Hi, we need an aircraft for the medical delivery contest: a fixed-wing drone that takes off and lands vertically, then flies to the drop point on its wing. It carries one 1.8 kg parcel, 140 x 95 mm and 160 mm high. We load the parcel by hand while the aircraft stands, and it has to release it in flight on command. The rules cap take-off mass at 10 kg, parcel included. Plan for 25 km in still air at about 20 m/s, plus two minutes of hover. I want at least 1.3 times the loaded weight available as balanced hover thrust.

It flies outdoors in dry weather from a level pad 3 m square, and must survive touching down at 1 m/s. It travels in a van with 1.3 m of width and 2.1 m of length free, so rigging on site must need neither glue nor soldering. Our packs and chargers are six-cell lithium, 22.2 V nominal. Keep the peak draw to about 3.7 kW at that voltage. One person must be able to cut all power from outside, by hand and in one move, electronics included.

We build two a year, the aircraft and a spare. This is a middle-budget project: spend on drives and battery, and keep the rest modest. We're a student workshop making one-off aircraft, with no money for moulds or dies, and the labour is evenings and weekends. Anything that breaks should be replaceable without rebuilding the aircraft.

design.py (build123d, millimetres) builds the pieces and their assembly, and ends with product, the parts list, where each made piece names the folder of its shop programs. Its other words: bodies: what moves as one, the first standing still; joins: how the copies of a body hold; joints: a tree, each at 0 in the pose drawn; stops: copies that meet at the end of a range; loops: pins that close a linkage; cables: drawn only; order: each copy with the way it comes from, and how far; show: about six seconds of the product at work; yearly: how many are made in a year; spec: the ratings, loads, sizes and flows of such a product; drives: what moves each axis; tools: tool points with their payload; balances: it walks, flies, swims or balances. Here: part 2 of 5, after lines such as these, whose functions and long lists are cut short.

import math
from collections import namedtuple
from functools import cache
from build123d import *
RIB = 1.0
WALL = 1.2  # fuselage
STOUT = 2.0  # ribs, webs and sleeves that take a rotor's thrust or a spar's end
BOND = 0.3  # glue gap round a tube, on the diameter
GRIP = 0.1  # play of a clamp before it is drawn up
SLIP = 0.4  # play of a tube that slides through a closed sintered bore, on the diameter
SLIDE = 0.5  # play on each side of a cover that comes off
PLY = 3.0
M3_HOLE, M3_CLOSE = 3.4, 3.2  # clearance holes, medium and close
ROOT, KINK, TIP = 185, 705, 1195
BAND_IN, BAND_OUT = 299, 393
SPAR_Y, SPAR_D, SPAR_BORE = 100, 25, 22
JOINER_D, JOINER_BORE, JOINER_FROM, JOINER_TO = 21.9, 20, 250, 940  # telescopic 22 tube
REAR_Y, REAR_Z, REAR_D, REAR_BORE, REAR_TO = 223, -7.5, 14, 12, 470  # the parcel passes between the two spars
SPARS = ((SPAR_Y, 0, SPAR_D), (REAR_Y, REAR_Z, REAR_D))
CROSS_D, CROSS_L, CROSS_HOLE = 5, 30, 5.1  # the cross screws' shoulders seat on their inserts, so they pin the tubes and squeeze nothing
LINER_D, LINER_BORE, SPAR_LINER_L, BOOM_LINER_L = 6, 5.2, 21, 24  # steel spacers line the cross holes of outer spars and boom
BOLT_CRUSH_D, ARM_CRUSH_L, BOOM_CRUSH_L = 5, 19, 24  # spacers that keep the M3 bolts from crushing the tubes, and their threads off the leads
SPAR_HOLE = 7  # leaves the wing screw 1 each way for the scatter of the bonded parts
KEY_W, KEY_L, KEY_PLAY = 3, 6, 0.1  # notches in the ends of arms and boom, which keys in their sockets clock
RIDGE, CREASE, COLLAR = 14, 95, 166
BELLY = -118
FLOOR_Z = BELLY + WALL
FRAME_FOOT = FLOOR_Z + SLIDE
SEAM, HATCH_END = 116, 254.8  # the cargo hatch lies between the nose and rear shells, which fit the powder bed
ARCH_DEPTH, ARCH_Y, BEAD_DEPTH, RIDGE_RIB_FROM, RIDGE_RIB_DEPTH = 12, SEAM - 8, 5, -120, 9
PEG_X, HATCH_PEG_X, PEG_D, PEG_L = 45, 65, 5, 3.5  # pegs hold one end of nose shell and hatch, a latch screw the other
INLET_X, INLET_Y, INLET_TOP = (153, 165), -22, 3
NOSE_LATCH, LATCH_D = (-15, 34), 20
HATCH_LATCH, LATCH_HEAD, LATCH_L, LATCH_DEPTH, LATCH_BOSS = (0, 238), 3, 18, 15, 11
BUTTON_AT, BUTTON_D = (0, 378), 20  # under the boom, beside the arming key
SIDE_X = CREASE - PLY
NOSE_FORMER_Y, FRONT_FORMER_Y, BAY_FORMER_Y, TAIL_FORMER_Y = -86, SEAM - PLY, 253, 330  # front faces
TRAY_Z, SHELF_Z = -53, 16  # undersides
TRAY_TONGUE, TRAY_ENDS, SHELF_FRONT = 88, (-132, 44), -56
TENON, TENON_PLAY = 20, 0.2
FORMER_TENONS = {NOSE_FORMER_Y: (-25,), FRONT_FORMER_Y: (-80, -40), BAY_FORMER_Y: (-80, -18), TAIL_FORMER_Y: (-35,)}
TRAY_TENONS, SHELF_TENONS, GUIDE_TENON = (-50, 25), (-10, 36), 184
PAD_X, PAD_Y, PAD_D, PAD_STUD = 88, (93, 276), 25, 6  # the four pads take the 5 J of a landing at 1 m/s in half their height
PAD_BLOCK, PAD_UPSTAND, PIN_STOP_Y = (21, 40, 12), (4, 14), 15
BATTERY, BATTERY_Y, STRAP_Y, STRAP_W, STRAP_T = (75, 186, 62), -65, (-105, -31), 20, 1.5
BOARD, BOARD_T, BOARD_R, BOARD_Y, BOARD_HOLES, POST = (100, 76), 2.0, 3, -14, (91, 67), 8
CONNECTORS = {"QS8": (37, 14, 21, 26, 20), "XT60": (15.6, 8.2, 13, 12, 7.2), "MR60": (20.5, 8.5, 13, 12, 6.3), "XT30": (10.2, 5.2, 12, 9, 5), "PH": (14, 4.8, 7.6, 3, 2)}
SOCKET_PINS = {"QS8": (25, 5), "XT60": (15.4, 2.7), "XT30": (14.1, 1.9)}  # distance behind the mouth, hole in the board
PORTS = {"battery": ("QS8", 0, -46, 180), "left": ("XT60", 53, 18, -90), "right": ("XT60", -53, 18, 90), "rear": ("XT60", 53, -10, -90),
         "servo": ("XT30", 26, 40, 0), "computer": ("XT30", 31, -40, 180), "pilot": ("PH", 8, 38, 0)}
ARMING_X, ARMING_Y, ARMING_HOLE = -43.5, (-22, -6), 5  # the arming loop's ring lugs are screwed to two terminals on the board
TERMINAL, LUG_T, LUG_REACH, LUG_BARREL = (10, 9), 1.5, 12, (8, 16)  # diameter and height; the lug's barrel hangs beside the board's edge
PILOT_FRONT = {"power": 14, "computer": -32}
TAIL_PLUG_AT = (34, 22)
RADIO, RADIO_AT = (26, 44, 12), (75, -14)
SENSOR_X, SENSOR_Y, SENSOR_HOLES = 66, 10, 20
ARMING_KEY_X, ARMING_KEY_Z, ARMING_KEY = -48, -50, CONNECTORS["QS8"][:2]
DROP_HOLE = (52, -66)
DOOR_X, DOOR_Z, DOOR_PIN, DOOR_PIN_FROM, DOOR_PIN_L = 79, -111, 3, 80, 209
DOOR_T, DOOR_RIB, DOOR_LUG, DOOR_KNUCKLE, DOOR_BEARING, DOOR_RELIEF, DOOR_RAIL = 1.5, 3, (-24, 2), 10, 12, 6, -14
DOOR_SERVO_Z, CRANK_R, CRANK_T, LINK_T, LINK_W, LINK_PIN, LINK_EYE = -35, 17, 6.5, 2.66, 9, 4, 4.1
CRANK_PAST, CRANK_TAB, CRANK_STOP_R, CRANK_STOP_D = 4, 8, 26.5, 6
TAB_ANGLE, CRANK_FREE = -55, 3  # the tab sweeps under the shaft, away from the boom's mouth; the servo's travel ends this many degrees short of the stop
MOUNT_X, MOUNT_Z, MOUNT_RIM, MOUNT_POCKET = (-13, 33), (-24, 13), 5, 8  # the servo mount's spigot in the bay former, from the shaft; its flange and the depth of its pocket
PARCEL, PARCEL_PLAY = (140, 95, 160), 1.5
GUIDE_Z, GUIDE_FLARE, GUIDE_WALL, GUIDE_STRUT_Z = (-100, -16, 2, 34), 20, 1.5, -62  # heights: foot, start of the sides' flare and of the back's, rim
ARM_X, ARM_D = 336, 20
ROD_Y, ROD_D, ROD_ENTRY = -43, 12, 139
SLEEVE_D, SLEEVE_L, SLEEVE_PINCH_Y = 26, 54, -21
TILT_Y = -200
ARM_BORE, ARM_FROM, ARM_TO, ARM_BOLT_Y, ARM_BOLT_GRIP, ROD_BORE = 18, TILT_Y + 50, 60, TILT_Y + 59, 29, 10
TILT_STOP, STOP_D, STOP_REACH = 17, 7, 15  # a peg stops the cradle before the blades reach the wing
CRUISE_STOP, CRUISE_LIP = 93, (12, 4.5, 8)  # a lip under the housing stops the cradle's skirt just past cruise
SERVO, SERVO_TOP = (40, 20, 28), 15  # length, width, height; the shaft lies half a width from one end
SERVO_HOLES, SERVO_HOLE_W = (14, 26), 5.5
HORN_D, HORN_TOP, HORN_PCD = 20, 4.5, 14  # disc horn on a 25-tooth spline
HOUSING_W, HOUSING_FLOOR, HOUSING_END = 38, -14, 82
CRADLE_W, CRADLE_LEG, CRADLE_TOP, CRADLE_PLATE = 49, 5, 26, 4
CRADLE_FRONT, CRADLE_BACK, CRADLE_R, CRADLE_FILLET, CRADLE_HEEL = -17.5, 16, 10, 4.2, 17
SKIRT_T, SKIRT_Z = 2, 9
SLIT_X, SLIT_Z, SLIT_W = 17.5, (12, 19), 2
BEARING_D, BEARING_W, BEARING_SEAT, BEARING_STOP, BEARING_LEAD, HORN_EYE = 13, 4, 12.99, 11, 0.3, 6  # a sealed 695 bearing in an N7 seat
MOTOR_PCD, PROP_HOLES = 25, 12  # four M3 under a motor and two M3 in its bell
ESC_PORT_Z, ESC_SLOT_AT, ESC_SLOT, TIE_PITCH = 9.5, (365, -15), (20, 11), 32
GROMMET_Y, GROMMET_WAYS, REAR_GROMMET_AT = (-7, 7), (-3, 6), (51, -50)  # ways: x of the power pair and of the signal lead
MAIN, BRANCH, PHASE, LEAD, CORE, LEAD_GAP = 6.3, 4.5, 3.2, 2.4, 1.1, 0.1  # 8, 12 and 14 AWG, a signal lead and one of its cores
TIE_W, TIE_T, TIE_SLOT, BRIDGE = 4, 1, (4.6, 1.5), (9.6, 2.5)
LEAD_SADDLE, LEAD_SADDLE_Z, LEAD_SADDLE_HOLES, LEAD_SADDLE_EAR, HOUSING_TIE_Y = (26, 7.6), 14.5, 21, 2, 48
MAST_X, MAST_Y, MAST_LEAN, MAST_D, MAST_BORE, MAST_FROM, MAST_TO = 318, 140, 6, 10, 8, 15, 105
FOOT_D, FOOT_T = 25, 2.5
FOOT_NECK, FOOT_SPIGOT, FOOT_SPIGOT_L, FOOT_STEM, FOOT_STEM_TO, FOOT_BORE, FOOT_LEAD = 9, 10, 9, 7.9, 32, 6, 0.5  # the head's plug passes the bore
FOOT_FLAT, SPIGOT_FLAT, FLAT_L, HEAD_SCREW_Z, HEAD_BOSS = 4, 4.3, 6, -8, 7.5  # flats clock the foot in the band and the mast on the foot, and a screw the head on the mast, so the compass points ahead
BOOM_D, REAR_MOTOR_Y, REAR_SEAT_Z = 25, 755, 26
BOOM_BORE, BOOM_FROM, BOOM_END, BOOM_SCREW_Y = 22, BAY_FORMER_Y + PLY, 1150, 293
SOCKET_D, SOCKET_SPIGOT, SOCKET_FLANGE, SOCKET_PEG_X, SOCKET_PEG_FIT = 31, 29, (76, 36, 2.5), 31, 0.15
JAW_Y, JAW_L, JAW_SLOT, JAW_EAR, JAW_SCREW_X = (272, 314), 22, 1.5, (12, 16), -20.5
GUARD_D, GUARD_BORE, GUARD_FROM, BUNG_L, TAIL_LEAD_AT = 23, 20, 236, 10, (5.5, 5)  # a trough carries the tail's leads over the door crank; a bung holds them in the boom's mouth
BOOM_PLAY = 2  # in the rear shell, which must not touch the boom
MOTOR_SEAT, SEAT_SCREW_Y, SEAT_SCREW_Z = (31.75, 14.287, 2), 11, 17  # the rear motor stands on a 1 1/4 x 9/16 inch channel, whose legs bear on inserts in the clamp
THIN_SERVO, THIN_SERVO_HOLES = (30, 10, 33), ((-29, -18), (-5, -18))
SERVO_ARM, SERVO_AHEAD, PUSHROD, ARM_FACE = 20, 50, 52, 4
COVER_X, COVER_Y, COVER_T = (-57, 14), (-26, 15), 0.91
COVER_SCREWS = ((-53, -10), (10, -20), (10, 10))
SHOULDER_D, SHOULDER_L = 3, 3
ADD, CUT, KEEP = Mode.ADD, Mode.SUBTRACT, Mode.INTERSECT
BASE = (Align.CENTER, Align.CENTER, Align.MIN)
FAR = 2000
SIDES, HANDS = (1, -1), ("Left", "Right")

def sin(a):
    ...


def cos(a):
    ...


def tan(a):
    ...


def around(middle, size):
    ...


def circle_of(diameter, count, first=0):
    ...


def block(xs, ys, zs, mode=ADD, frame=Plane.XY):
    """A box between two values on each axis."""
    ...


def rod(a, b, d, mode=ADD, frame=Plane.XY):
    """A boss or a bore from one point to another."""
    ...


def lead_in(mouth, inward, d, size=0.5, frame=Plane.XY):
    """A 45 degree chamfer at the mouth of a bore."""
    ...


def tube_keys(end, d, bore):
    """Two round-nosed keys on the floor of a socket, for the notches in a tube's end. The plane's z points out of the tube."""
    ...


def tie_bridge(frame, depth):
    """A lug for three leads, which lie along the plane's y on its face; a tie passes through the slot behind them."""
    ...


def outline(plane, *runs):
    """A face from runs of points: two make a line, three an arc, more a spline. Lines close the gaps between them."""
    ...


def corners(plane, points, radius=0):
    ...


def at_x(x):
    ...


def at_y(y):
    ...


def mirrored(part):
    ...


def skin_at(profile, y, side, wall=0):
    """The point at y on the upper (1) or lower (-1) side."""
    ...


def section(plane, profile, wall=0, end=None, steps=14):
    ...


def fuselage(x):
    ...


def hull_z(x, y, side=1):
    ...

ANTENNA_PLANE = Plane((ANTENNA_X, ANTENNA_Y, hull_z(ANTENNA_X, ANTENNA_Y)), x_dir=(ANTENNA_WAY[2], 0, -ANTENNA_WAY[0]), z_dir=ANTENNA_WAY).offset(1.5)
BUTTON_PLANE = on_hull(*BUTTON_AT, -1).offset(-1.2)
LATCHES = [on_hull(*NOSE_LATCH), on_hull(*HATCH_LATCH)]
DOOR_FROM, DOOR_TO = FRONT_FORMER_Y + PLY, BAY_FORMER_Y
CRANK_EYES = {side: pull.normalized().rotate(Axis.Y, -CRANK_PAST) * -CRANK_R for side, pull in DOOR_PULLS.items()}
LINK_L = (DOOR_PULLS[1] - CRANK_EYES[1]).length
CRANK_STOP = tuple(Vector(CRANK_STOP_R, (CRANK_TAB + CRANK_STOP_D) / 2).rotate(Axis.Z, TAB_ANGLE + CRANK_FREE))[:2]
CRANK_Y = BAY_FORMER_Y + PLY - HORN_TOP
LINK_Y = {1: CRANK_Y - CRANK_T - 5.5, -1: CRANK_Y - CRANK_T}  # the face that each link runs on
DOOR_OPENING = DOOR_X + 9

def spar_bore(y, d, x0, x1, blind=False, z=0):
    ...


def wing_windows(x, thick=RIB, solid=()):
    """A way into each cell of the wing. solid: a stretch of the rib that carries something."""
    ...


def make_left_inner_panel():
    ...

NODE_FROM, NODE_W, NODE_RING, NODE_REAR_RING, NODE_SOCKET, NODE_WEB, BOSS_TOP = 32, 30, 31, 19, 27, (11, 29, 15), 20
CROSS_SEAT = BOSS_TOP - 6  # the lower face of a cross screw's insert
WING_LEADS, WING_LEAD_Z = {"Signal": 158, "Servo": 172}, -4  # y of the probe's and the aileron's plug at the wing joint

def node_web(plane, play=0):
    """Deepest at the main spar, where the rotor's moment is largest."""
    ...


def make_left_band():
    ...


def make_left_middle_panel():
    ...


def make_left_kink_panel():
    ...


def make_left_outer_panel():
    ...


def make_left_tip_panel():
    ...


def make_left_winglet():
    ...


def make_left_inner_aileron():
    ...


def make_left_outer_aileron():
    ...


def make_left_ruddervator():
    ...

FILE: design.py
# ======== Fuselage
def centre_body(wall=0):
    """Two straight flanks and the round ridge between them."""
    edge = CREASE + 0.05 * bool(wall)
    for stations in ((-edge, -RIDGE), (-RIDGE, 0, RIDGE), (RIDGE, edge)):
        loft([section(at_x(x), fuselage(max(min(x, CREASE), -CREASE)), wall, 0.985 if wall else 1, 18) for x in stations], ruled=len(stations) == 2)


@cache
def centre_skin():
    """The strip between the creases, open at both sides. Beads stiffen the edges of nose shell and hatch, and guide them between the side frames."""
    bead = (SIDE_X - SLIDE - STOUT, SIDE_X - SLIDE)
    with BuildPart() as clear:
        extrude(section(at_x(0), fuselage(sum(bead) / 2), BEAD_DEPTH, 0.9, 18), CREASE, both=True)
        block((-FAR, FAR), (-FAR, FAR), (-FAR, BELLY + BEAD_DEPTH), CUT)
    with BuildPart() as beads:
        for xs in (bead, (-bead[0], -bead[1])):
            block(xs, (-FAR, ARCH_Y + 1), (-FAR, FAR))
            block(xs, (SEAM + 1, BAY_FORMER_Y - 6), (0, FAR))
        add(clear.part, mode=CUT)
    with BuildPart() as room:
        centre_body(WALL)
        block((-FAR, FAR), (-FAR, FAR), (-FAR, FLOOR_Z), CUT)
        add(beads.part, mode=CUT)
        rod((0, 385, 0), (0, 460, 0), BOOM_D + BOOM_PLAY + 2 * WALL, CUT)
        rod((0, 0, -2.5), (0, 0, 10), BUTTON_D + 3, CUT, BUTTON_PLANE)
        for latch in LATCHES:
            rod((0, 0, -LATCH_HEAD - STOUT), (0, 0, 10), LATCH_D + 3, CUT, latch)
            rod((0, 0, -LATCH_DEPTH), (0, 0, 0), LATCH_BOSS, CUT, latch)
    with BuildPart() as skin:
        centre_body()
        block((-FAR, FAR), (-FAR, FAR), (-FAR, BELLY), CUT)
        add(room.part, mode=CUT)
        for latch in LATCHES:
            rod((0, 0, -LATCH_HEAD), (0, 0, 5), LATCH_D + 0.4, CUT, latch)
            rod((0, 0, -LATCH_DEPTH - 1), (0, 0, 0), 4.5, CUT, latch)
        # Notches for the pad blocks
        for side in SIDES:
            block((side * PAD_NOTCH_X, side * FAR), (PAD_Y[0] - PAD_BLOCK[1] / 2 - SLIDE, PAD_Y[1] + PAD_BLOCK[1] / 2 + SLIDE), (BELLY - 1, BELLY + PAD_BLOCK[2]), CUT)
    return skin.part


def arch(y, depth=ARCH_DEPTH):
    """A rib under the back, between the side frames."""
    xs = [(SIDE_X - 2) * k / 8 for k in range(-8, 9)]
    extrude(outline(at_y(y), [(x, hull_z(x, y + STOUT / 2) - WALL / 2) for x in xs], [(x, hull_z(x, y) - depth) for x in xs[::-1]]), STOUT, dir=(0, 1, 0))


def sill(y):
    """A rib on the floor, between the pad blocks."""
    block(around(0, 2 * PAD_NOTCH_X - 2), (y, y + STOUT), (FLOOR_Z - WALL / 2, BELLY + ARCH_DEPTH))


def pegs(places, y0, y1):
    """They end in a cone at y1."""
    way = Vector(0, y1 - y0, 0).normalized()
    for x, z in places:
        rod((x, y0, z), Vector(x, y1, z) - way, PEG_D)
        with Locations(Plane(Vector(x, y1, z) - way, z_dir=way).location):
            Cone(PEG_D / 2, PEG_D / 2 - 1, 1, align=BASE)


PAD_NOTCH_X = CREASE - PAD_BLOCK[0] - SLIDE
NOSE_PEGS = [(side * PEG_X, z) for side in SIDES for z in (hull_z(PEG_X, SEAM) - ARCH_DEPTH + PEG_D / 2 + 0.6, BELLY + ARCH_DEPTH - PEG_D / 2 - 0.6)]
HATCH_PEGS = [(side * HATCH_PEG_X, hull_z(HATCH_PEG_X, SEAM) - ARCH_DEPTH + PEG_D / 2 + 0.6) for side in SIDES]


def make_nose_shell():
    """With its latch screw out it slides off forward, for the battery and the boards, while the aircraft stands on its pads."""
    skin = centre_skin()
    with BuildPart() as shell:
        add(skin)
        block(around(0, 2 * (CREASE - SLIDE)), (-FAR, SEAM), (-FAR, FAR), KEEP)
        # Ribs that stiffen ridge and edge, and the pegs
        ys = [RIDGE_RIB_FROM + (ARCH_Y + 1 - RIDGE_RIB_FROM) * k / 6 for k in range(7)]
        extrude(outline(at_x(0), [(y, hull_z(0, y) - WALL / 2) for y in ys], [(y, hull_z(0, y) - RIDGE_RIB_DEPTH) for y in ys[::-1]]), STOUT / 2, both=True)
        arch(ARCH_Y)
        sill(ARCH_Y)
        pegs(NOSE_PEGS, ARCH_Y + 1, SEAM - 0.3)
        # Windows of camera and rangefinder
        with Locations([(side * SENSOR_X, SENSOR_Y, BELLY) for side in SIDES]):
            Cylinder(15, 60, mode=CUT)
    return shell.part


def make_cargo_hatch():
    """With its latch screw out it tips up and comes off, for the parcel and the tail's plugs."""
    skin = centre_skin()
    with BuildPart() as hatch:
        add(skin)
        block(around(0, 2 * (CREASE - SLIDE)), (SEAM + SLIDE, HATCH_END - 2 * SLIDE), (0, FAR), KEEP)
        arch(SEAM + SLIDE)
        arch(BAY_FORMER_Y - 7.5, BEAD_DEPTH + 2)
        rod((0, 0, -LATCH_HEAD), (0, 0, 5), LATCH_D + 0.4, CUT, LATCHES[1])
        pegs(HATCH_PEGS, SEAM + 1, SEAM + SLIDE - PEG_L)
    return hatch.part


def make_rear_shell():
    skin = centre_skin()
    with BuildPart() as shell:
        add(skin)
        block((-FAR, FAR), (-FAR, HATCH_END), (-FAR, FAR), CUT)
        # Ribs that are glued to the bay former
        arch(BAY_FORMER_Y + PLY)
        sill(BAY_FORMER_Y + PLY)
        rod((0, 380, 0), (0, 470, 0), BOOM_D + BOOM_PLAY, CUT)
        # Ways to the boom's three screws
        for x, y in ((0, BOOM_SCREW_Y), *[(JAW_SCREW_X, y) for y in JAW_Y]):
            rod((x, y, BELLY - 5), (x, y, -60), 10, CUT)
        # Seat of the safety button, way to the arming key, and the outlet of the cooling air and the rear controller's leads
        rod((0, 0, 0), (0, 0, 5), BUTTON_D + 0.4, CUT, BUTTON_PLANE)
        rod((0, 0, -5), (0, 0, 1), BUTTON_D - 2, CUT, BUTTON_PLANE)
        with BuildSketch(at_y(TAIL_FORMER_Y + 10)):
            with Locations((ARMING_KEY_X, ARMING_KEY_Z), (-ARMING_KEY_X, ARMING_KEY_Z)):
                RectangleRounded(ARMING_KEY[0] + 11, 28, 6)
        extrude(amount=-120, mode=CUT)
    return shell.part


def side_outline(plane, margin):
    """The side frame's edge; with a wider margin, the opening in a cheek's flange."""
    crease, low = fuselage(CREASE), FRAME_FOOT + margin

    def top(*ys):
        return [skin_at(crease, y, 1, 4 + margin) for y in ys]

    def under(y):
        return [skin_at(crease, y, -1, 2.5 + margin)]
    return outline(plane, top(-105 + margin, -60, 0), top(0, 60, 140), top(140, 250, 352 - margin), under(352 - margin), under(315), [(280, low)], [(40, low)], under(-40), under(-105 + margin))


@cache
def cheek_skin():
    """The side facet and the wing's root collar."""
    with BuildPart() as room:
        loft([section(at_x(x - 0.7), fuselage(x), 0.9, 0.975, 18) for x in (CREASE + 2, COLLAR, ROOT - 0.5)], ruled=True)
        block((-FAR, FAR), (-FAR, FAR), (-FAR, FLOOR_Z), CUT)
        block((0, FAR), around(SEAM, 2 * RIB), (-FAR, FAR), CUT)
        for y, z, d in SPARS:
            rod((COLLAR + 2, y, z), (FAR, y, z), d + BOND + 2 * WALL, CUT)
        block((ROD_ENTRY - 8, ROD_ENTRY), around(ROD_Y, ROD_D + 7), (-9, 80), CUT)
    with BuildPart() as cheek:
        loft([section(at_x(x), fuselage(x), steps=18) for x in (CREASE, COLLAR, ROOT)], ruled=True)
        block((-FAR, FAR), (-FAR, FAR), (-FAR, BELLY), CUT)
        add(room.part, mode=CUT)
        extrude(side_outline(at_x(CREASE), 7), 1.5, both=True, mode=CUT)
        inner, outer = CREASE + 6, COLLAR - 10
        extrude(corners(at_y(SEAM), [(x, hull_z(x, SEAM, side) - side * gap) for x, side, gap in ((inner, 1, 6), (outer, 1, 6), (outer, -1, 12), (inner, -1, 26))], 4), 2, both=True, mode=CUT)
        for y, z, d in SPARS:
            rod((COLLAR - 10, y, z), (FAR, y, z), d + BOND, CUT)
        wing_windows(ROOT)
    return cheek.part


@cache
def make_left_front_cheek():
    skin = cheek_skin()
    with BuildPart() as cheek:
        add(skin)
        block((0, FAR), (SEAM, FAR), (-FAR, FAR), CUT)
        rod((CREASE + 5, ROD_Y, 0), (ROD_ENTRY + 1, ROD_Y, 0), ROD_D + BOND, CUT)
        rod((ROD_ENTRY, ROD_Y, 0), (ROOT, ROD_Y, 0), ROD_D + 4, CUT)
        block(INLET_X, (-100, INLET_Y), (-60, INLET_TOP), CUT)
        rod((0, 0, -5), (0, 0, 0), 11, ADD, ANTENNA_PLANE)
        rod((0, 0, -6), (0, 0, 1), 6.5, CUT, ANTENNA_PLANE)
    return cheek.part


@cache
def make_left_rear_cheek():
    skin = cheek_skin()
    with BuildPart() as cheek:
        add(skin)
        block((0, FAR), (-FAR, SEAM), (-FAR, FAR), CUT)
        # A lip under the side frame, beside the door
        block((DOOR_OPENING, CREASE + 0.5), (SEAM, HATCH_END), (BELLY, FRAME_FOOT))
    return cheek.part


def make_right_front_cheek():
    return mirrored(make_left_front_cheek())


def make_right_rear_cheek():
    return mirrored(make_left_rear_cheek())


def make_right_inner_panel():
    return mirrored(make_left_inner_panel())


def make_right_band():
    return mirrored(make_left_band())


def make_right_middle_panel():
    return mirrored(make_left_middle_panel())


def make_right_kink_panel():
    return mirrored(make_left_kink_panel())


def make_right_outer_panel():
    return mirrored(make_left_outer_panel())


def make_right_tip_panel():
    return mirrored(make_left_tip_panel())


def make_right_winglet():
    return mirrored(make_left_winglet())


def make_right_inner_aileron():
    return mirrored(make_left_inner_aileron())


def make_right_outer_aileron():
    return mirrored(make_left_outer_aileron())


def make_right_ruddervator():
    return mirrored(make_left_ruddervator())


# ======== Plywood frame. Each piece lies flat, PLY thick
def slots(places, size):
    with Locations(places):
        Rectangle(size[0] + TENON_PLAY, size[1] + TENON_PLAY, mode=CUT)


def tenons(heights):
    with Locations([(0, h) for h in heights]):
        Rectangle(2 * CREASE - 0.4, TENON)


def window(xs, ys, radius=6):
    with Locations((sum(xs) / 2, sum(ys) / 2)):
        RectangleRounded(xs[1] - xs[0], ys[1] - ys[0], radius, mode=CUT)


def holes(places, d):
    with Locations(places):
        Circle(d / 2, mode=CUT)


@cache
def make_side_frame():
    with BuildPart() as frame:
        with BuildSketch():
            add(side_outline(Plane.XY, 0))
            for y, z, d in (*SPARS, (ROD_Y, 0, ROD_D)):
                holes([(y, z)], d + BOND)
            slots([(y + PLY / 2, z) for y, heights in FORMER_TENONS.items() for z in heights], (PLY, TENON))
            slots([(y, TRAY_Z + PLY / 2) for y in TRAY_TENONS] + [(y, SHELF_Z + PLY / 2) for y in SHELF_TENONS] + [(GUIDE_TENON, GUIDE_STRUT_Z + PLY / 2)], (TENON, PLY))
            # The frame stands on the pad blocks
            with Locations([(y, BELLY) for y in PAD_Y]):
                Rectangle(PAD_BLOCK[1] + TENON_PLAY, 2 * PAD_BLOCK[2], mode=CUT)
            # Cable ways
            window((54, 110), (24, 45), 5)
            window((-32, 14), (28, 37), 4)
            window((-66, -46), (10, 26), 4)
            # Air ways and lightening
            window((-70, 38), (-40, -12))
            window((48, 100), (-84, -26), 12)
            window((128, 166), (-100, -26), 12)
            window((202, 240), (-100, -26), 12)
            window((266, 318), (-78, 2), 12)
        extrude(amount=PLY)
    return frame.part


def bulkhead(y):
    """A former whose top follows the back, clear of the shells."""
    top = [(x, min(hull_z(x, y), hull_z(x, y + PLY)) - WALL - SLIDE - 0.2) for x in (SIDE_X, RIDGE / 2, -RIDGE / 2, -SIDE_X)]
    Polygon((-SIDE_X, FRAME_FOOT), (SIDE_X, FRAME_FOOT), *top, align=None)
    tenons(FORMER_TENONS[y])
    holes([(side * DOOR_X, DOOR_Z) for side in SIDES], DOOR_PIN + 0.15)


def make_nose_former():
    """It carries the tray's tongue, under the battery's front half."""
    top, gap = FORMER_TENONS[NOSE_FORMER_Y][0] + TENON / 2 + 3, TRAY_TONGUE / 2 + TENON_PLAY
    edge = [*[(x, hull_z(x, NOSE_FORMER_Y, -1) + BEAD_DEPTH + 3) for x in (RIDGE, SIDE_X)], (SIDE_X, top)]
    notch = [(gap, TRAY_Z), (gap, TRAY_Z + 10), (SIDE_X - 16, top)]
    with BuildPart() as former:
        with BuildSketch():
            tenons(FORMER_TENONS[NOSE_FORMER_Y])
            for half, mode in ((edge, ADD), (notch, CUT)):
                Polygon(*half, *[(-x, z) for x, z in half[::-1]], align=None, mode=mode)
        extrude(amount=PLY)
    return former.part


def make_front_former():
    with BuildPart() as former:
        with BuildSketch():
            bulkhead(FRONT_FORMER_Y)
            holes(NOSE_PEGS, PEG_D + 0.5)
            holes(HATCH_PEGS, PEG_D + 0.8)
            window((-56, -8), (-96, 4), 12)
            window((8, 56), (-96, 4), 12)
        extrude(amount=PLY)
    return former.part


BRACKET_Z, BRACKET_WEB = LATCHES[1].offset(-LATCH_DEPTH).origin.Z - 7, 8


def socket_seat():
    """For the spigot and the pegs at one end of the boom's socket."""
    holes([(0, 0)], SOCKET_SPIGOT + BOND)
    holes([(side * SOCKET_PEG_X, 0) for side in SIDES], PEG_D + SOCKET_PEG_FIT)


def make_bay_former():
    with BuildPart() as former:
        with BuildSketch():
            bulkhead(BAY_FORMER_Y)
            socket_seat()
            window(*[(a - TENON_PLAY / 2, b + TENON_PLAY / 2) for a, b in (MOUNT_X, [DOOR_SERVO_Z + z for z in MOUNT_Z])], 3)
            slots([(side * TAIL_PLUG_AT[0], TAIL_PLUG_AT[1]) for side in SIDES], lead_socket_size("Servo"))
            slots([(0, BRACKET_Z)], (BRACKET_WEB, BRACKET_WEB))
            window((-62, 62), (-104, -70), 12)
            window((-76, -42), (-48, 4), 10)
            window((42, 76), (-48, 4), 10)
        extrude(amount=PLY)
    return former.part


def make_tail_former():
    with BuildPart() as former:
        with BuildSketch():
            Polygon((-SIDE_X, -78), (SIDE_X, -78), (SIDE_X, 6), (20, 24), (-20, 24), (-SIDE_X, 6), align=None)
            tenons(FORMER_TENONS[TAIL_FORMER_Y])
            socket_seat()
            slots([(ARMING_KEY_X, ARMING_KEY_Z)], ARMING_KEY)
            window((-18, 32), (-66, -32), 10)
            window(*(around(*pair) for pair in zip(REAR_GROMMET_AT, ESC_SLOT)), 3)
            window((-76, -40), (-28, -2), 8)
            window((40, 76), (-22, -2), 8)
        extrude(amount=PLY)
    return former.part


def make_battery_tray():
    half = [(TRAY_TONGUE / 2, TRAY_ENDS[0]), (TRAY_TONGUE / 2, NOSE_FORMER_Y + PLY), (SIDE_X, NOSE_FORMER_Y + PLY), (SIDE_X, TRAY_ENDS[1])]
    with BuildPart() as tray:
        with BuildSketch():
            Polygon(*half, *[(-x, y) for x, y in half[::-1]], align=None)
            tenons(TRAY_TENONS)
            slots([(side * (BATTERY[0] + STRAP_T) / 2, y) for side in SIDES for y in STRAP_Y], (3, STRAP_W + 1))
            holes([DROP_HOLE], 12)
            holes([(side * SENSOR_X, y) for side in SIDES for y in around(SENSOR_Y, SENSOR_HOLES)], 2.4)
        extrude(amount=PLY)
    return tray.part


BOARD_POSTS = [(x, y) for x in around(0, BOARD_HOLES[0]) for y in around(BOARD_Y, BOARD_HOLES[1])]
LATCH_FOOT, LATCH_FOOT_D, LATCH_SPIGOT = (-11, 36), 18, 6
RISER_Y = 36  # where leads come up through the shelf


def make_shelf():
    half = [(BOARD[0] / 2 + 6, SHELF_FRONT), (SIDE_X, SHELF_FRONT + 18), (SIDE_X, FRONT_FORMER_Y)]
    with BuildPart() as shelf:
        with BuildSketch():
            Polygon(*half, *[(-x, y) for x, y in half[::-1]], align=None)
            tenons(SHELF_TENONS)
            holes(BOARD_POSTS, M3_HOLE)
            holes([LATCH_FOOT], LATCH_SPIGOT + BOND)
            holes([(x, RISER_Y) for x in (RADIO_AT[0], -RADIO_AT[0], PILOT_FRONT["computer"])], 12)
            window(around(ARMING_X - LUG_REACH, LUG_BARREL[0] + 5), around(BOARD_Y + sum(ARMING_Y) / 2, ARMING_Y[1] - ARMING_Y[0] + 14), 4)  # passes the arming loop's lugs
            window((-30, 34), (-40, 14), 10)
            for xs in ((50, 80), (-80, -50)):
                window(xs, (52, 100), 8)
        extrude(amount=PLY)
    return shelf.part


def socket_pins(family):
    return [(side * CONNECTORS[family][4] / 2, -SOCKET_PINS[family][0], SOCKET_PINS[family][1]) for side in SIDES if family in SOCKET_PINS]


def make_power_board():
    """The team's distribution board: arming loop, current sensor, fuses and the autopilot's 5 V supply."""
    with BuildPart() as board:
        with BuildSketch():
            RectangleRounded(*BOARD, BOARD_R)
            with GridLocations(*BOARD_HOLES, 2, 2):
                Circle(M3_CLOSE / 2, mode=CUT)
            for family, x, y, heading in PORTS.values():
                for u, v, d in socket_pins(family):
                    holes([(x + u * cos(heading) - v * sin(heading), y + u * sin(heading) + v * cos(heading))], d)
            holes([(ARMING_X, y) for y in ARMING_Y], ARMING_HOLE)
        extrude(amount=BOARD_T)
    return board.part

# ======== Sintered fittings in the frame
def make_parcel_guide():
    """With the front former it makes a chute round the parcel. Its mouth flares out to the side frames."""
    half, back = PARCEL[0] / 2 + PARCEL_PLAY, SEAM + PARCEL[1] + 2 * PARCEL_PLAY
    strut = (GUIDE_STRUT_Z, GUIDE_STRUT_Z + PLY)
    bays = ((GUIDE_Z[0] + 10, strut[0] - 7), (strut[1] + 7, GUIDE_Z[1] - 6))

    def level(z, wall):
        x, y = (face + wall + max(z - start, 0) * tan(GUIDE_FLARE) for face, start in zip((half, back), GUIDE_Z[1:3]))
        return corners(Plane.XY.offset(z), [(-x, SEAM), (x, SEAM), (x, y), (-x, y)])
    with BuildPart() as guide:
        loft([level(z, GUIDE_WALL) for z in GUIDE_Z], ruled=True)
        block(around(0, 2 * SIDE_X - 1), (SEAM, SEAM + GUIDE_WALL), (GUIDE_Z[0], GUIDE_Z[-1]))
        block(around(0, 2 * half + 12), (SEAM, back + 6), (strut[0], strut[0] + GUIDE_WALL))
        block(around(0, 2 * CREASE - 0.4), around(GUIDE_TENON, TENON), strut)
        loft([level(z, 0) for z in GUIDE_Z], ruled=True, mode=CUT)
        for plane, spans in ((at_x(0), [(SEAM + 16, back - 16)]), (at_y(back), [(16 - half, -6), (6, half - 16)])):
            with BuildSketch(plane):
                for us in spans:
                    for zs in bays:
                        with Locations((sum(us) / 2, sum(zs) / 2)):
                            RectangleRounded(us[1] - us[0], zs[1] - zs[0], 8)
            extrude(amount=half + 2 * GUIDE_WALL, both=True, mode=CUT)
    return guide.part


def latch_seat(latch):
    """For the insert of a latch screw."""
    rod((0, 0, -LATCH_DEPTH - 8), (0, 0, -LATCH_DEPTH), 5, CUT, latch)


def make_latch_post():
    """It stands on the shelf and takes the nose shell's latch screw."""
    with BuildPart() as post:
        with BuildSketch(Plane.XY.offset(SHELF_Z + PLY)):
            with Locations(LATCH_FOOT):
                Circle(LATCH_FOOT_D / 2)
        with BuildSketch(Plane(LATCHES[0].offset(-LATCH_DEPTH).origin, x_dir=Vector(0, 1, 0).cross(LATCHES[0].z_dir), z_dir=LATCHES[0].z_dir)):
            Circle(LATCH_BOSS / 2 + 1)
        loft()
        rod((*LATCH_FOOT, SHELF_Z), (*LATCH_FOOT, SHELF_Z + PLY), LATCH_SPIGOT)
        latch_seat(LATCHES[0])
    return post.part


def make_hatch_bracket():
    """On the bay former, for the hatch's latch screw."""
    with BuildPart() as bracket:
        rod((0, 0, -LATCH_DEPTH - 12), (0, 0, -LATCH_DEPTH), LATCH_BOSS, frame=LATCHES[1])
        block(around(0, BRACKET_WEB), (HATCH_LATCH[1] - 3, BAY_FORMER_Y + PLY), around(BRACKET_Z, BRACKET_WEB))
        block(around(0, 24), (BAY_FORMER_Y - STOUT, BAY_FORMER_Y), (BRACKET_Z - 14, BRACKET_Z + 7))
        latch_seat(LATCHES[1])
    return bracket.part


def make_pad_block():
    """A side frame stands on it. A door's pin runs through it, and a screw across the bore keeps the pin in."""
    (width, length, height), edge, pin = PAD_BLOCK, CREASE - PAD_X, DOOR_X - PAD_X
    with BuildPart() as corner:
        block((edge - width, edge), around(0, length), (0, height))
        block((edge - PLY - PAD_UPSTAND[0], edge - PLY), around(0, length), (height, height + PAD_UPSTAND[1]))
        rod(*[(pin, y, DOOR_Z - BELLY) for y in around(0, length)], DOOR_PIN + 0.3, CUT)
        for side in SIDES:
            lead_in((pin, side * length / 2, DOOR_Z - BELLY), (0, -side, 0), DOOR_PIN + 0.3)
            rod((pin, side * PIN_STOP_Y, 0), (pin, side * PIN_STOP_Y, height), 2.2, CUT)
        rod((0, 0, 0), (0, 0, 8), 5, CUT)
    return corner.part


def cross_bolt(x, y):
    """Boss, bore and insert seat of a shoulder screw that comes from below through a tube."""
    rod((x, y, -NODE_RING / 2), (x, y, BOSS_TOP), 10)
    rod((x, y, -NODE_RING), (x, y, CROSS_SEAT), CROSS_HOLE, CUT)
    rod((x, y, CROSS_SEAT), (x, y, BOSS_TOP), 5, CUT)


def make_boom_socket():
    """Between the two rear formers, which locate and clock it. The cross screw clocks the boom; then two jaws clamp it."""
    y0, y1, (width, height, thick) = BAY_FORMER_Y + PLY, TAIL_FORMER_Y, SOCKET_FLANGE
    with BuildPart() as socket:
        rod((0, y0, 0), (0, y1, 0), SOCKET_D)
        for y, out in ((y0, -1), (y1, 1)):
            with BuildSketch(at_y(y)):
                SlotOverall(width, height)
            extrude(amount=out * thick)
            rod((0, y, 0), (0, y + out * PLY, 0), SOCKET_SPIGOT)
            pegs([(side * SOCKET_PEG_X, 0) for side in SIDES], y, y + out * PEG_L)
        rod((0, GUARD_FROM, 0), (0, BAY_FORMER_Y, 0), GUARD_D)
        block((-20, 20), (GUARD_FROM, BAY_FORMER_Y), (0, 20), CUT)
        cross_bolt(0, BOOM_SCREW_Y)
        for y in JAW_Y:
            block((JAW_SCREW_X, 0), around(y, JAW_EAR[0]), around(0, JAW_EAR[1]))
            rod(*[(JAW_SCREW_X, y, z) for z in around(0, JAW_EAR[1])], JAW_EAR[0])
        # The bore is close in the jaws and wider in the closed rings
        rod((0, GUARD_FROM, 0), (0, y0, 0), GUARD_BORE, CUT)
        rod((0, y0, 0), (0, y1, 0), BOOM_D + GRIP, CUT)
        stops = (y0, *around(JAW_Y[0], JAW_L), *around(JAW_Y[1], JAW_L), y1 + PLY)
        for a, b in zip(stops[::2], stops[1::2]):
            rod((0, a, 0), (0, b, 0), BOOM_D + SLIP, CUT)
        lead_in((0, y1 + PLY, 0), (0, -1, 0), BOOM_D + SLIP, 0.6)
        for y in JAW_Y:
            lead_in((0, y + JAW_L / 2, 0), (0, -1, 0), BOOM_D + GRIP, (SLIP - GRIP) / 2)
            block((-40, 0), around(y, JAW_L), around(0, JAW_SLOT), CUT)
            for side in SIDES:
                block((-40, BOOM_D / 3), (y + side * JAW_L / 2, y + side * (JAW_L / 2 + JAW_SLOT)), (-40, JAW_SLOT / 2), CUT)
            rod((JAW_SCREW_X, y, -JAW_EAR[1]), (JAW_SCREW_X, y, JAW_EAR[1] / 2 - 6), 4.5, CUT)
            rod((JAW_SCREW_X, y, JAW_EAR[1] / 2 - 6), (JAW_SCREW_X, y, JAW_EAR[1]), 5, CUT)
    return socket.part


# ======== Cargo doors. Each is built round its hinge pin
def door(side):
    y0, y1, skin = DOOR_FROM + 0.6, DOOR_TO - 0.6, BELLY - DOOR_Z
    inner, top = -DOOR_X + 0.6, BELLY - DOOR_Z + DOOR_T
    low = top + DOOR_RIB - 0.5
    with BuildPart() as leaf:
        block((inner, -skin - 0.2), (y0, y1), (skin, top))
        for x in (inner + 1, inner / 2):
            block(around(x, 2), (y0, y1), (top, low))
        for k in range(4):
            block((inner, 0), around(y0 + 1 + k * (y1 - y0 - 2) / 3, 2), (top, low))
        # The parcel stands on a rail near the hinge. The knuckle runs the whole length: it carries the link's torque to the far end
        block(around(DOOR_RAIL, 3), (y0, y1), (top, top + DOOR_RIB))
        rod((0, y0, 0), (0, y1, 0), DOOR_KNUCKLE)
        block((-7.5, 3.5), (y0, y1), (top, low))
        lug, face = DOOR_LUG, LINK_Y[side] - SHOULDER_L
        extrude(outline(at_y(face), [(lug[0] - 12, top)], [(lug[0] + 12, top)], [(lug[0] + 5 * cos(a), lug[1] + 5 * sin(a)) for a in (40, 90, 140)]), 6, dir=(0, -1, 0))
        block((lug[0], 0), (face - 6, face), (top, top + DOOR_RIB + 2))
        rod((lug[0], face - 6, lug[1]), (lug[0], face, lug[1]), 4, CUT)
        # Only the two ends bear on the pin. Between them the bore is wide, with holes that let the powder out
        rod((0, y0 - 1, 0), (0, y1 + 1, 0), DOOR_PIN + 0.3, CUT)
        r, ends = DOOR_RELIEF / 2, (y0 + DOOR_BEARING, y1 - DOOR_BEARING)
        revolve(corners(Plane.XY, [(0, ends[0] - r), (r, ends[0]), (r, ends[1]), (0, ends[1] + r)]), Axis.Y, mode=CUT)
        for k in range(4):
            y = ends[0] + 4 + k * (ends[1] - ends[0] - 8) / 3
            rod((0, y, 0), (0, y, DOOR_KNUCKLE), 4, CUT)
        lead_in((0, y0, 0), (0, 1, 0), DOOR_PIN + 0.3)
        lead_in((0, y1, 0), (0, -1, 0), DOOR_PIN + 0.3)
    return leaf.part


def make_left_door():
    return door(1)


def make_right_door():
    return mirrored(door(-1))


def make_door_crank():
    """z points forward from the servo's horn. The left link runs on a boss, above the right one."""
    pins = {side: (eye.X, eye.Z) for side, eye in CRANK_EYES.items()}
    with BuildPart() as crank:
        with BuildSketch():
            Circle(HORN_D / 2 + 2)
            for x, y in pins.values():
                with Locations((x / 2, y / 2)):
                    SlotCenterToCenter(CRANK_R, 10, rotation=math.degrees(math.atan2(y, x)))
        extrude(amount=CRANK_T)
        # The tab that meets the stop
        block((0, CRANK_STOP_R + 3), around(0, CRANK_TAB), (0, CRANK_T), frame=Plane(Rot(0, 0, TAB_ANGLE)))
        for side, (x, y) in pins.items():
            face = CRANK_Y - LINK_Y[side]
            rod((x, y, 0), (x, y, face), 9)
            rod((x, y, face - 6), (x, y, face), 4, CUT)
            rod((x, y, 0), (x, y, face), M3_CLOSE, CUT)
        with Locations([(x, y, CRANK_T) for x, y in circle_of(HORN_PCD, 2)]):
            CounterSinkHole(1.7, 3.4, counter_sink_angle=90)
    return crank.part


def make_door_servo_mount():
    """z points forward from the servo's top. Its spigot lies in the bay former. It holds the case in a pocket, by four screws, and carries the crank's stop."""
    length, width, _ = SERVO
    with BuildPart() as mount:
        with BuildSketch():
            with Locations((sum(MOUNT_X) / 2, sum(MOUNT_Z) / 2)):
                RectangleRounded(MOUNT_X[1] - MOUNT_X[0], MOUNT_Z[1] - MOUNT_Z[0], 3)
        extrude(amount=PLY)
        block((MOUNT_X[0] - MOUNT_RIM, MOUNT_X[1] + MOUNT_RIM), (MOUNT_Z[0] - MOUNT_RIM, MOUNT_Z[1] + 2), (-STOUT, 0))
        with BuildSketch():
            with Locations(((length - width) / 2, 0)):
                RectangleRounded(length + 6, width + 6, 3)
        extrude(amount=-MOUNT_POCKET)
        with BuildSketch():
            with Locations(((length - width) / 2, 0)):
                RectangleRounded(length + BOND, width + BOND, 1)
        extrude(amount=-MOUNT_POCKET, mode=CUT)
        chamfer(mount.faces().sort_by(Axis.Z)[0].inner_wires()[0].edges(), 0.6)
        rod((0, 0, 0), (0, 0, PLY), HORN_D + 1, CUT)
        with Locations([(x, y, PLY) for x, y in CASE_HOLES]):
            CounterSinkHole(1.7, 3.4, depth=PLY, counter_sink_angle=90)
        # The stop is a post with a buttress behind it
        with BuildSketch(Plane.XY.offset(PLY)):
            with Locations(Pos(*CRANK_STOP) * Rot(0, 0, TAB_ANGLE + CRANK_FREE + 100) * Pos(STOUT, 0)):
                SlotCenterToCenter(2 * STOUT, CRANK_STOP_D)
        extrude(amount=HORN_TOP - PLY + CRANK_T - SLIDE)
    return mount.part


def make_door_link():
    with BuildPart() as link:
        with BuildSketch():
            with Locations((LINK_L / 2, 0)):
                SlotCenterToCenter(LINK_L, LINK_W)
            holes([(0, 0), (LINK_L, 0)], LINK_EYE)
        extrude(amount=LINK_T)
    return link.part


# ======== Arms and tilt units
def make_arm_node():
    """Ties an arm to both spars inside a band. The wing screw passes through it."""
    xs = around(0, NODE_W)
    with BuildPart() as node:
        rod((xs[0], SPAR_Y, 0), (xs[1], SPAR_Y, 0), NODE_RING)
        rod((xs[0], REAR_Y, REAR_Z), (xs[1], REAR_Y, REAR_Z), NODE_REAR_RING)
        rod((0, NODE_FROM, 0), (0, SPAR_Y, 0), NODE_SOCKET)
        extrude(node_web(Plane.YZ), NODE_WEB[0] / 2, both=True)
        cross_bolt(0, SPAR_Y)
        spar_bore(SPAR_Y, SPAR_D, *xs)
        spar_bore(REAR_Y, REAR_D, *xs, z=REAR_Z)
        rod((0, NODE_FROM, 0), (0, ARM_TO, 0), ARM_D + BOND, CUT)
        lead_in((0, NODE_FROM, 0), (0, 1, 0), ARM_D + BOND, 0.8)
        tube_keys(Plane((0, ARM_TO, 0), x_dir=(1, 0, 0), z_dir=(0, 1, 0)), ARM_D, ARM_BORE)
        rod((0, ARM_TO, 0), (0, SPAR_Y - 16, 0), ARM_BORE - 1, CUT)
        # Cable ways
        with BuildSketch(Plane.YZ):
            with Locations(((ARM_TO + SPAR_Y - 16) / 2 + 0.5, 0)):
                RectangleRounded(SPAR_Y - 16 - ARM_TO - 3, 14, 3)
        extrude(amount=NODE_W, both=True, mode=CUT)
        for y in WING_LEADS.values():
            rod((xs[0], y, WING_LEAD_Z), (xs[1], y, WING_LEAD_Z), 10, CUT)
    return node.part


EAR_W, EAR_DROP = 11, 4  # a pinch screw lies this far under its collar
SLEEVE_EARS = Plane((0, 0, 0), x_dir=(0, 0, -1), z_dir=(1, 0, 0))


def pinch_ears(y, z, frame=Plane.XY):
    """Two ears under a collar, for an M3 screw along x."""
    with BuildSketch(Plane(frame.origin, x_dir=frame.y_dir, z_dir=frame.x_dir), mode=Mode.PRIVATE) as ear:
        with Locations((y, z)):
            Circle(4.5)
            Rectangle(9, 8, align=(Align.CENTER, Align.MIN))
    extrude(ear.sketch, EAR_W / 2, both=True)
    rod((-EAR_W, y, z), (EAR_W, y, z), M3_HOLE, CUT, frame)


def make_rod_sleeve():
    """Clamps the arm and takes the end of a side rod. It is turned over for the other side."""
    ys = around(0, SLEEVE_L)
    with BuildPart() as sleeve:
        rod((0, ys[0], 0), (0, ys[1], 0), SLEEVE_D)
        chamfer(sleeve.edges().filter_by(GeomType.CIRCLE), 0.8)
        rod((0, 0, 0), (-26, 0, 0), ROD_D + 3.5)
        pinch_ears(SLEEVE_PINCH_Y, -SLEEVE_D / 2 - EAR_DROP, SLEEVE_EARS)
        rod((0, ys[0], 0), (0, ys[1], 0), ARM_D + GRIP, CUT)
        rod((0, -ROD_D, 0), (0, ys[1], 0), ARM_D + SLIP, CUT)  # the closed ring behind the jaw
        rod((-ARM_D / 2 - 2, 0, 0), (-27, 0, 0), ROD_D + BOND, CUT)
        block(around(0, 1.5), (ys[0], -ROD_D), (-30, 0), CUT, SLEEVE_EARS)
        block((-30, 0), around(-ROD_D, 1.2), (-30, 0), CUT)  # frees the lower jaw
        for y, way, play in zip(ys, SIDES, (GRIP, SLIP)):
            lead_in((0, y, 0), (0, way, 0), ARM_D + play)
    return sleeve.part


TILT_PINCH_Y = HOUSING_END - 10
PHASE_X = SLEEVE_D / 2 + ESC_PORT_Z  # of a front motor's plug, from the arm
HOUSING_BRIDGES = [Plane((side * (PHASE_X - PHASE / 2), HOUSING_TIE_Y, 0), x_dir=(0, 0, -side), z_dir=(side, 0, 0)) for side in SIDES]


def make_tilt_housing():
    """A channel for the servo, built round the tilt axis, with a slit socket for the arm behind it."""
    half, nose, back, stop, bolt = HOUSING_W / 2, -SERVO[1] / 2, SERVO[0] - SERVO[1] / 2, ARM_FROM - TILT_Y, ARM_BOLT_Y - TILT_Y
    with BuildPart() as housing:
        with BuildSketch(Plane.YZ):
            Polygon((nose, HOUSING_FLOOR + 1), (nose + 1, HOUSING_FLOOR), (back + 4, HOUSING_FLOOR), (back + 4, -nose), (0, -nose), (0, 0), (nose, 0), align=None)
            Circle(-nose)
        extrude(amount=half, both=True)
        with BuildSketch(at_y(back + 4)):
            with Locations((0, (HOUSING_FLOOR - nose) / 2)):
                RectangleRounded(HOUSING_W, -nose - HOUSING_FLOOR, 1)
        with BuildSketch(at_y(stop - 2)):
            RectangleRounded(SLEEVE_D, SLEEVE_D - 2, 8)
        loft()
        rod((0, back + 4, 0), (0, HOUSING_END, 0), SLEEVE_D)
        pinch_ears(TILT_PINCH_Y, -SLEEVE_D / 2 - EAR_DROP)
        # A bolt through the arm sets the tilt axis level and holds the motor's torque and pull
        rod((-ARM_BOLT_GRIP / 2, bolt, 0), (ARM_BOLT_GRIP / 2, bolt, 0), 7.5)
        rod((-half, bolt, 0), (half, bolt, 0), M3_CLOSE, CUT)
        edge = Vector(cradle_leg()[2]).normalized()
        peg = (edge * (CRADLE_R + STOP_D / 2) + Vector(-edge.Y, edge.X) * STOP_REACH).rotate(Axis.Z, -TILT_STOP)
        rod((half - 1, peg.X, peg.Y), (CRADLE_W / 2, peg.X, peg.Y), STOP_D)
        block(around(0, CRUISE_LIP[0]), (CRADLE_FRONT, CRADLE_FRONT + CRUISE_LIP[1]), (SKIRT_Z - CRUISE_LIP[2], SKIRT_Z), frame=Plane(Rot(CRUISE_STOP, 0, 0)))
        for bridge in HOUSING_BRIDGES:
            tie_bridge(bridge, PHASE_X - ARM_D / 2)
        # Servo bed, and the notch in which its horn turns
        block((SERVO_TOP - SERVO[2], SERVO_TOP + 0.4), (nose - 1, back + 0.5), (nose - 0.2, 20), CUT)
        rod((0, 0, 0), (half + 1, 0, 0), HORN_D + 1.4, CUT)
        block((1, half + 1), (nose - 1, HORN_D / 2 + 0.7), (-3, 20), CUT)
        rod((-half - 1, 0, 0), (-1, 0, 0), 5, CUT)
        with Locations(*[Plane((-half, y, side * SERVO_HOLE_W), z_dir=(-1, 0, 0)).location for y in SERVO_HOLES for side in SIDES]):
            CounterSinkHole(1.7, 3.4, depth=7, counter_sink_angle=90)
        # Arm socket and cable ways
        rod((0, stop, 0), (0, HOUSING_END, 0), ARM_D + GRIP, CUT)
        lead_in((0, HOUSING_END, 0), (0, -1, 0), ARM_D + GRIP)
        rod((0, back - 1, 0), (0, stop, 0), ARM_BORE - 1, CUT)
        block(around(0, 14), (back, stop - 1), (0, 20), CUT)
        block(around(0, 1.5), (stop, HOUSING_END), (-30, 0), CUT)
    return housing.part


def cradle_leg():
    """The leg's lower edge: front corner, the two ends of the arc round the pivot, rear corner."""
    def touch(y, z, way):
        angle = math.degrees(math.atan2(z, y) + way * math.acos(CRADLE_R / math.hypot(y, z)))
        return CRADLE_R * cos(angle), CRADLE_R * sin(angle)
    front, rear = (CRADLE_FRONT, SKIRT_Z), (CRADLE_BACK, CRADLE_HEEL)
    return front, touch(*front, 1), touch(*rear, -1), rear


def make_cradle():
    """Built round the tilt axis. The +x leg is screwed to the horn, the -x leg holds the bearing."""
    half, under = CRADLE_W / 2, CRADLE_TOP - CRADLE_PLATE
    front, arc_from, arc_to, rear = cradle_leg()
    with BuildPart() as cradle:
        extrude(outline(Plane.YZ, [(CRADLE_FRONT, CRADLE_TOP), front], [arc_from, (0, -CRADLE_R), arc_to], [rear, (CRADLE_BACK, CRADLE_TOP)]), half, both=True)
        with BuildSketch(at_y(CRADLE_FRONT + SKIRT_T)):
            with Locations((0, under)):
                RectangleRounded(CRADLE_W - 2 * CRADLE_LEG, 50, CRADLE_FILLET, align=(Align.CENTER, Align.MAX))
        extrude(amount=-40, mode=CUT)
        with BuildSketch(at_y(CRADLE_FRONT - 1)):
            with Locations((0, SKIRT_Z)):
                RectangleRounded(CRADLE_W - 2 * CRADLE_LEG, 50, CRADLE_FILLET, align=(Align.CENTER, Align.MAX))
        extrude(amount=-10, mode=CUT)
        with BuildSketch(at_y(CRADLE_FRONT)):
            with Locations([(side * SLIT_X, sum(SLIT_Z) / 2) for side in SIDES]):
                SlotOverall(SLIT_Z[1] - SLIT_Z[0], SLIT_W, rotation=90)
        extrude(amount=-SKIRT_T, mode=CUT)
        rod((-half, 0, 0), (-half + BEARING_W, 0, 0), BEARING_SEAT, CUT)
        lead_in((-half, 0, 0), (1, 0, 0), BEARING_SEAT, BEARING_LEAD)
        rod((-half, 0, 0), (0, 0, 0), BEARING_STOP, CUT)
        rod((0, 0, 0), (half, 0, 0), HORN_EYE, CUT)
        for y, z in circle_of(HORN_PCD, 4):
            rod((half - CRADLE_LEG, y, z), (half, y, z), M3_CLOSE, CUT)
        for x, y in circle_of(MOTOR_PCD, 4):
            rod((x, y, under), (x, y, CRADLE_TOP), M3_HOLE, CUT)
        # M2 in both legs, for the lead saddle on the outer one
        for y in around(0, LEAD_SADDLE_HOLES):
            rod((-half, y, LEAD_SADDLE_Z), (half, y, LEAD_SADDLE_Z), 2, CUT)
    return cradle.part


LEAD_SADDLE_H = BRIDGE[1] + TIE_SLOT[1]


def make_lead_saddle():
    """z = 0 lies on a cradle's leg. The motor's leads are tied on it, clear of the screw heads at the pivot."""
    with BuildPart() as saddle:
        with BuildSketch():
            RectangleRounded(*LEAD_SADDLE, 2)
            holes([(x, 0) for x in around(0, LEAD_SADDLE_HOLES)], 2.4)
        extrude(amount=LEAD_SADDLE_EAR)
        block(around(0, BRIDGE[0] + 2 * TIE_SLOT[1]), around(0, TIE_SLOT[0]), (0, LEAD_SADDLE_EAR), CUT)
        block(around(0, BRIDGE[0]), around(0, LEAD_SADDLE[1]), (TIE_SLOT[1], LEAD_SADDLE_H))
    return saddle.part


REAR_BOLT_Y, REAR_PINCH_Y, REAR_COLLAR, PEDESTAL_L, PEDESTAL_RECESS = -29, 24, 32, 34, (17, 1.5)
COLLAR_Y, COLLAR_TIE_Y, PHASE_RISE = (-36, 39), (-20.5, 35), 3  # the leads leave the rear motor this far over its foot
SEAT_INNER = MOTOR_SEAT[0] / 2 - MOTOR_SEAT[2]
REAR_BRIDGE = Plane((0, 27, REAR_SEAT_Z + PHASE_RISE - PHASE / 2), x_dir=(1, 0, 0), z_dir=(0, 0, 1))


def make_rear_motor_clamp():
    """Built round the boom's axis, under the motor. A bolt through the boom keeps it upright."""
    top = REAR_SEAT_Z - MOTOR_SEAT[2]
    with BuildPart() as clamp:
        with BuildSketch():
            RectangleRounded(2 * SEAT_INNER - BOND, PEDESTAL_L, 1)
            with Locations((0, -PEDESTAL_L / 2)):
                Rectangle(PEDESTAL_RECESS[0], 2 * PEDESTAL_RECESS[1], mode=CUT)
        extrude(amount=top)
        rod((0, COLLAR_Y[0], 0), (0, COLLAR_Y[1], 0), REAR_COLLAR)
        pinch_ears(REAR_PINCH_Y, -REAR_COLLAR / 2 - EAR_DROP)
        tie_bridge(REAR_BRIDGE, REAR_BRIDGE.origin.Z - BOOM_D / 2)
        rod((0, COLLAR_Y[0], 0), (0, COLLAR_Y[1], 0), BOOM_D + GRIP, CUT)
        block(around(0, 1.5), COLLAR_Y, (-30, 0), CUT)
        for y, way in zip(COLLAR_Y, SIDES):
            lead_in((0, y, 0), (0, way, 0), BOOM_D + GRIP)
            rod((way * ARM_BOLT_GRIP / 2, REAR_BOLT_Y, 0), (way * REAR_COLLAR, REAR_BOLT_Y, 0), 9, CUT)
        rod((-REAR_COLLAR, REAR_BOLT_Y, 0), (REAR_COLLAR, REAR_BOLT_Y, 0), M3_CLOSE, CUT)
        # Room for the heads of the motor's screws, and seats for four inserts, which stand just proud
        for x, y in circle_of(MOTOR_PCD, 4, 45):
            rod((x, y, top - 2.5), (x, y, top), 6.6, CUT)
        for side in SIDES:
            for y in around(0, 2 * SEAT_SCREW_Y):
                rod((side * SEAT_INNER, y, SEAT_SCREW_Z), (side * (SEAT_INNER - 7.5), y, SEAT_SCREW_Z), 4, CUT)
        rod((0, 0, 0), (0, 0, top), 13, CUT)
    return clamp.part


def make_rear_motor_seat():
    """A channel along x, with its back on z = 0, where the motor's foot lies. With its four side screws out it lifts off the clamp, motor and all."""
    width, height, wall = MOTOR_SEAT
    with BuildPart() as channel:
        block(around(0, PEDESTAL_L), around(0, width), (0, height))
        block(around(0, PEDESTAL_L), around(0, width - 2 * wall), (wall, height), CUT)
        for x, y in circle_of(MOTOR_PCD, 4, 45):
            rod((x, y, 0), (x, y, wall), M3_CLOSE, CUT)
        for x in around(0, 2 * SEAT_SCREW_Y):
            rod((x, -width, REAR_SEAT_Z - SEAT_SCREW_Z), (x, width, REAR_SEAT_Z - SEAT_SCREW_Z), M3_HOLE, CUT)
    return channel.part


def make_mast_foot():
    """The mast stands on the neck. Both flats face aft."""
    spigot, neck, stem, bore, c = FOOT_SPIGOT / 2, FOOT_NECK / 2, FOOT_STEM / 2, FOOT_BORE / 2, FOOT_LEAD
    with BuildPart() as foot:
        with BuildSketch(Plane.XZ):
            Polygon((bore, -FOOT_SPIGOT_L), (spigot - c, -FOOT_SPIGOT_L), (spigot, c - FOOT_SPIGOT_L), (spigot, 0), (FOOT_D / 2, 0), (FOOT_D / 2, FOOT_T - c), (FOOT_D / 2 - c, FOOT_T),
                    (neck, FOOT_T), (neck, MAST_FROM), (stem, MAST_FROM), (stem, FOOT_STEM_TO - c), (stem - c, FOOT_STEM_TO), (bore, FOOT_STEM_TO), align=None)
        revolve(axis=Axis.Z)
        block(around(0, FOOT_D), (FOOT_FLAT, FOOT_D), (MAST_FROM - FLAT_L, MAST_FROM), CUT)
        block(around(0, FOOT_D), (SPIGOT_FLAT, FOOT_D), (-FOOT_SPIGOT_L, FLAT_L - FOOT_SPIGOT_L), CUT)
    return foot.part


def make_servo_cover():
    """The wing servo is screwed to it; the servo's arm reaches through the slot."""
    with BuildPart() as cover:
        with BuildSketch():
            with Locations((sum(COVER_X) / 2, sum(COVER_Y) / 2)):
                RectangleRounded(COVER_X[1] - COVER_X[0], COVER_Y[1] - COVER_Y[0], 2)
            window((0.5, ARM_FACE + 1), (-12, 12), 1)
            holes(COVER_SCREWS + THIN_SERVO_HOLES, 2.4)
        extrude(amount=COVER_T)
    return cover.part


def tube(d, bore, length, cross=(), notched=False):
    """Roll-wrapped carbon tube along z. cross: place, diameter and angle from x of each hole; notched: two notches along x in the far end."""
    with BuildPart() as piece:
        Cylinder(d / 2, length, align=BASE)
        if bore:
            Cylinder(bore / 2, length, align=BASE, mode=CUT)
        for z, hole, turn in cross:
            rod((-d * cos(turn), -d * sin(turn), z), (d * cos(turn), d * sin(turn), z), hole, CUT)
        if notched:
            with BuildSketch(Plane.YZ):
                with Locations((0, length)):
                    SlotOverall(2 * KEY_L, KEY_W, rotation=90)
            extrude(amount=d, both=True, mode=CUT)
    return piece.part


def make_main_spar():
    return tube(SPAR_D, SPAR_BORE, 2 * BAND_OUT - 1, [(z, SPAR_HOLE, 0) for z in around(BAND_OUT - 0.5, 2 * ARM_X)])


def make_outer_spar():
    return tube(JOINER_D, JOINER_BORE, JOINER_TO - JOINER_FROM, [(ARM_X - JOINER_FROM, LINER_D + 0.1, 0)])


def make_arm():
    return tube(ARM_D, ARM_BORE, ARM_TO - ARM_FROM, [(ARM_BOLT_Y - ARM_FROM, BOLT_CRUSH_D + 0.1, 0)], notched=True)


def make_boom():
    return tube(BOOM_D, BOOM_BORE, BOOM_END - BOOM_FROM, [(BOOM_SCREW_Y - BOOM_FROM, LINER_D + 0.1, 0), (REAR_MOTOR_Y + REAR_BOLT_Y - BOOM_FROM, BOLT_CRUSH_D + 0.1, 90)], notched=True)


MAST_TONGUE = FLAT_L - 2


def make_mast():
    """z = 0 is the mast's seat in the band. Its lower end is cut back to a tongue, which lies on the foot's flat."""
    with BuildPart() as mast:
        with Locations((0, 0, MAST_FROM - MAST_TONGUE)):
            add(tube(MAST_D, MAST_BORE, MAST_TO - MAST_FROM + MAST_TONGUE))
        block(around(0, MAST_D), (-MAST_D, FOOT_FLAT + 0.05), (0, MAST_FROM), CUT)
        rod((0, 0, MAST_TO + HEAD_SCREW_Z), (0, -MAST_D, MAST_TO + HEAD_SCREW_Z), 3.1, CUT)
    return mast.part


def screw(d, length, head, head_d, head_h):
    r, tip = d / 2, 0.12 * d
    tops = {"cap": [(r, 0), (head_d / 2, 0), (head_d / 2, 0.9 * head_h), (0.45 * head_d, head_h)],
            "button": [(r, 0), (head_d / 2, 0), (head_d / 2, 0.15 * head_h), (0.45 * head_d, 0.4 * head_h), (0.22 * head_d + 0.2, head_h)],
            "flat": [(r, -head_h), (head_d / 2, 0)]}[head]
    with BuildPart() as piece:
        with BuildSketch(Plane.XZ):
            Polygon((0, -length), (r - tip, -length), (r, tip - length), *tops, (0, tops[-1][1]), align=None)
        revolve(axis=Axis.Z)
        with BuildSketch(Plane.XY.offset(tops[-1][1])):
            RegularPolygon(d * (0.4 if head == "cap" else 0.33), 6, major_radius=False)
        extrude(amount=-0.55 * head_h, mode=CUT)
    return piece.part


def tapping_screw(d, length, head_d, head_h):
    with BuildPart() as piece:
        with BuildSketch(Plane.XZ):
            Polygon((0, -length), (0.1 * d, -length), (d / 2, 0.8 * d - length), (d / 2, 0), (head_d / 2, 0), (head_d / 2, 0.58 * head_h), (head_d / 3, head_h), (0, head_h), align=None)
        revolve(axis=Axis.Z)
        for xs, ys in ((around(0, d), around(0, 0.6)), (around(0, 0.6), around(0, d))):
            block(xs, ys, (head_h / 2, head_h), CUT)
    return piece.part


def make_latch_screw():
    """Its ring folds flush into the head. z = 0 is the face that bears."""
    with BuildPart() as piece:
        rod((0, 0, 0), (0, 0, LATCH_HEAD), LATCH_D)
        chamfer(piece.edges().sort_by(Axis.Z)[-1], 0.5)
        rod((0, 0, -LATCH_L), (0, 0, 0), 4)
        with BuildSketch(Plane.XY.offset(LATCH_HEAD)):
            Circle(LATCH_D / 2 - 3)
            Circle(LATCH_D / 2 - 3.4, mode=CUT)
            Rectangle(LATCH_D, LATCH_D, align=(Align.CENTER, Align.MIN), mode=KEEP)
        extrude(amount=-1.5, mode=CUT)
    return piece.part


def make_power_terminal():
    """z = 0 is the board's top; its pin is soldered in."""
    with BuildPart() as terminal:
        rod((0, 0, 0), (0, 0, TERMINAL[1]), TERMINAL[0])
        rod((0, 0, -BOARD_T - 1), (0, 0, 0), ARMING_HOLE - 0.3)
        rod((0, 0, 1), (0, 0, TERMINAL[1]), 5, CUT)
    return terminal.part
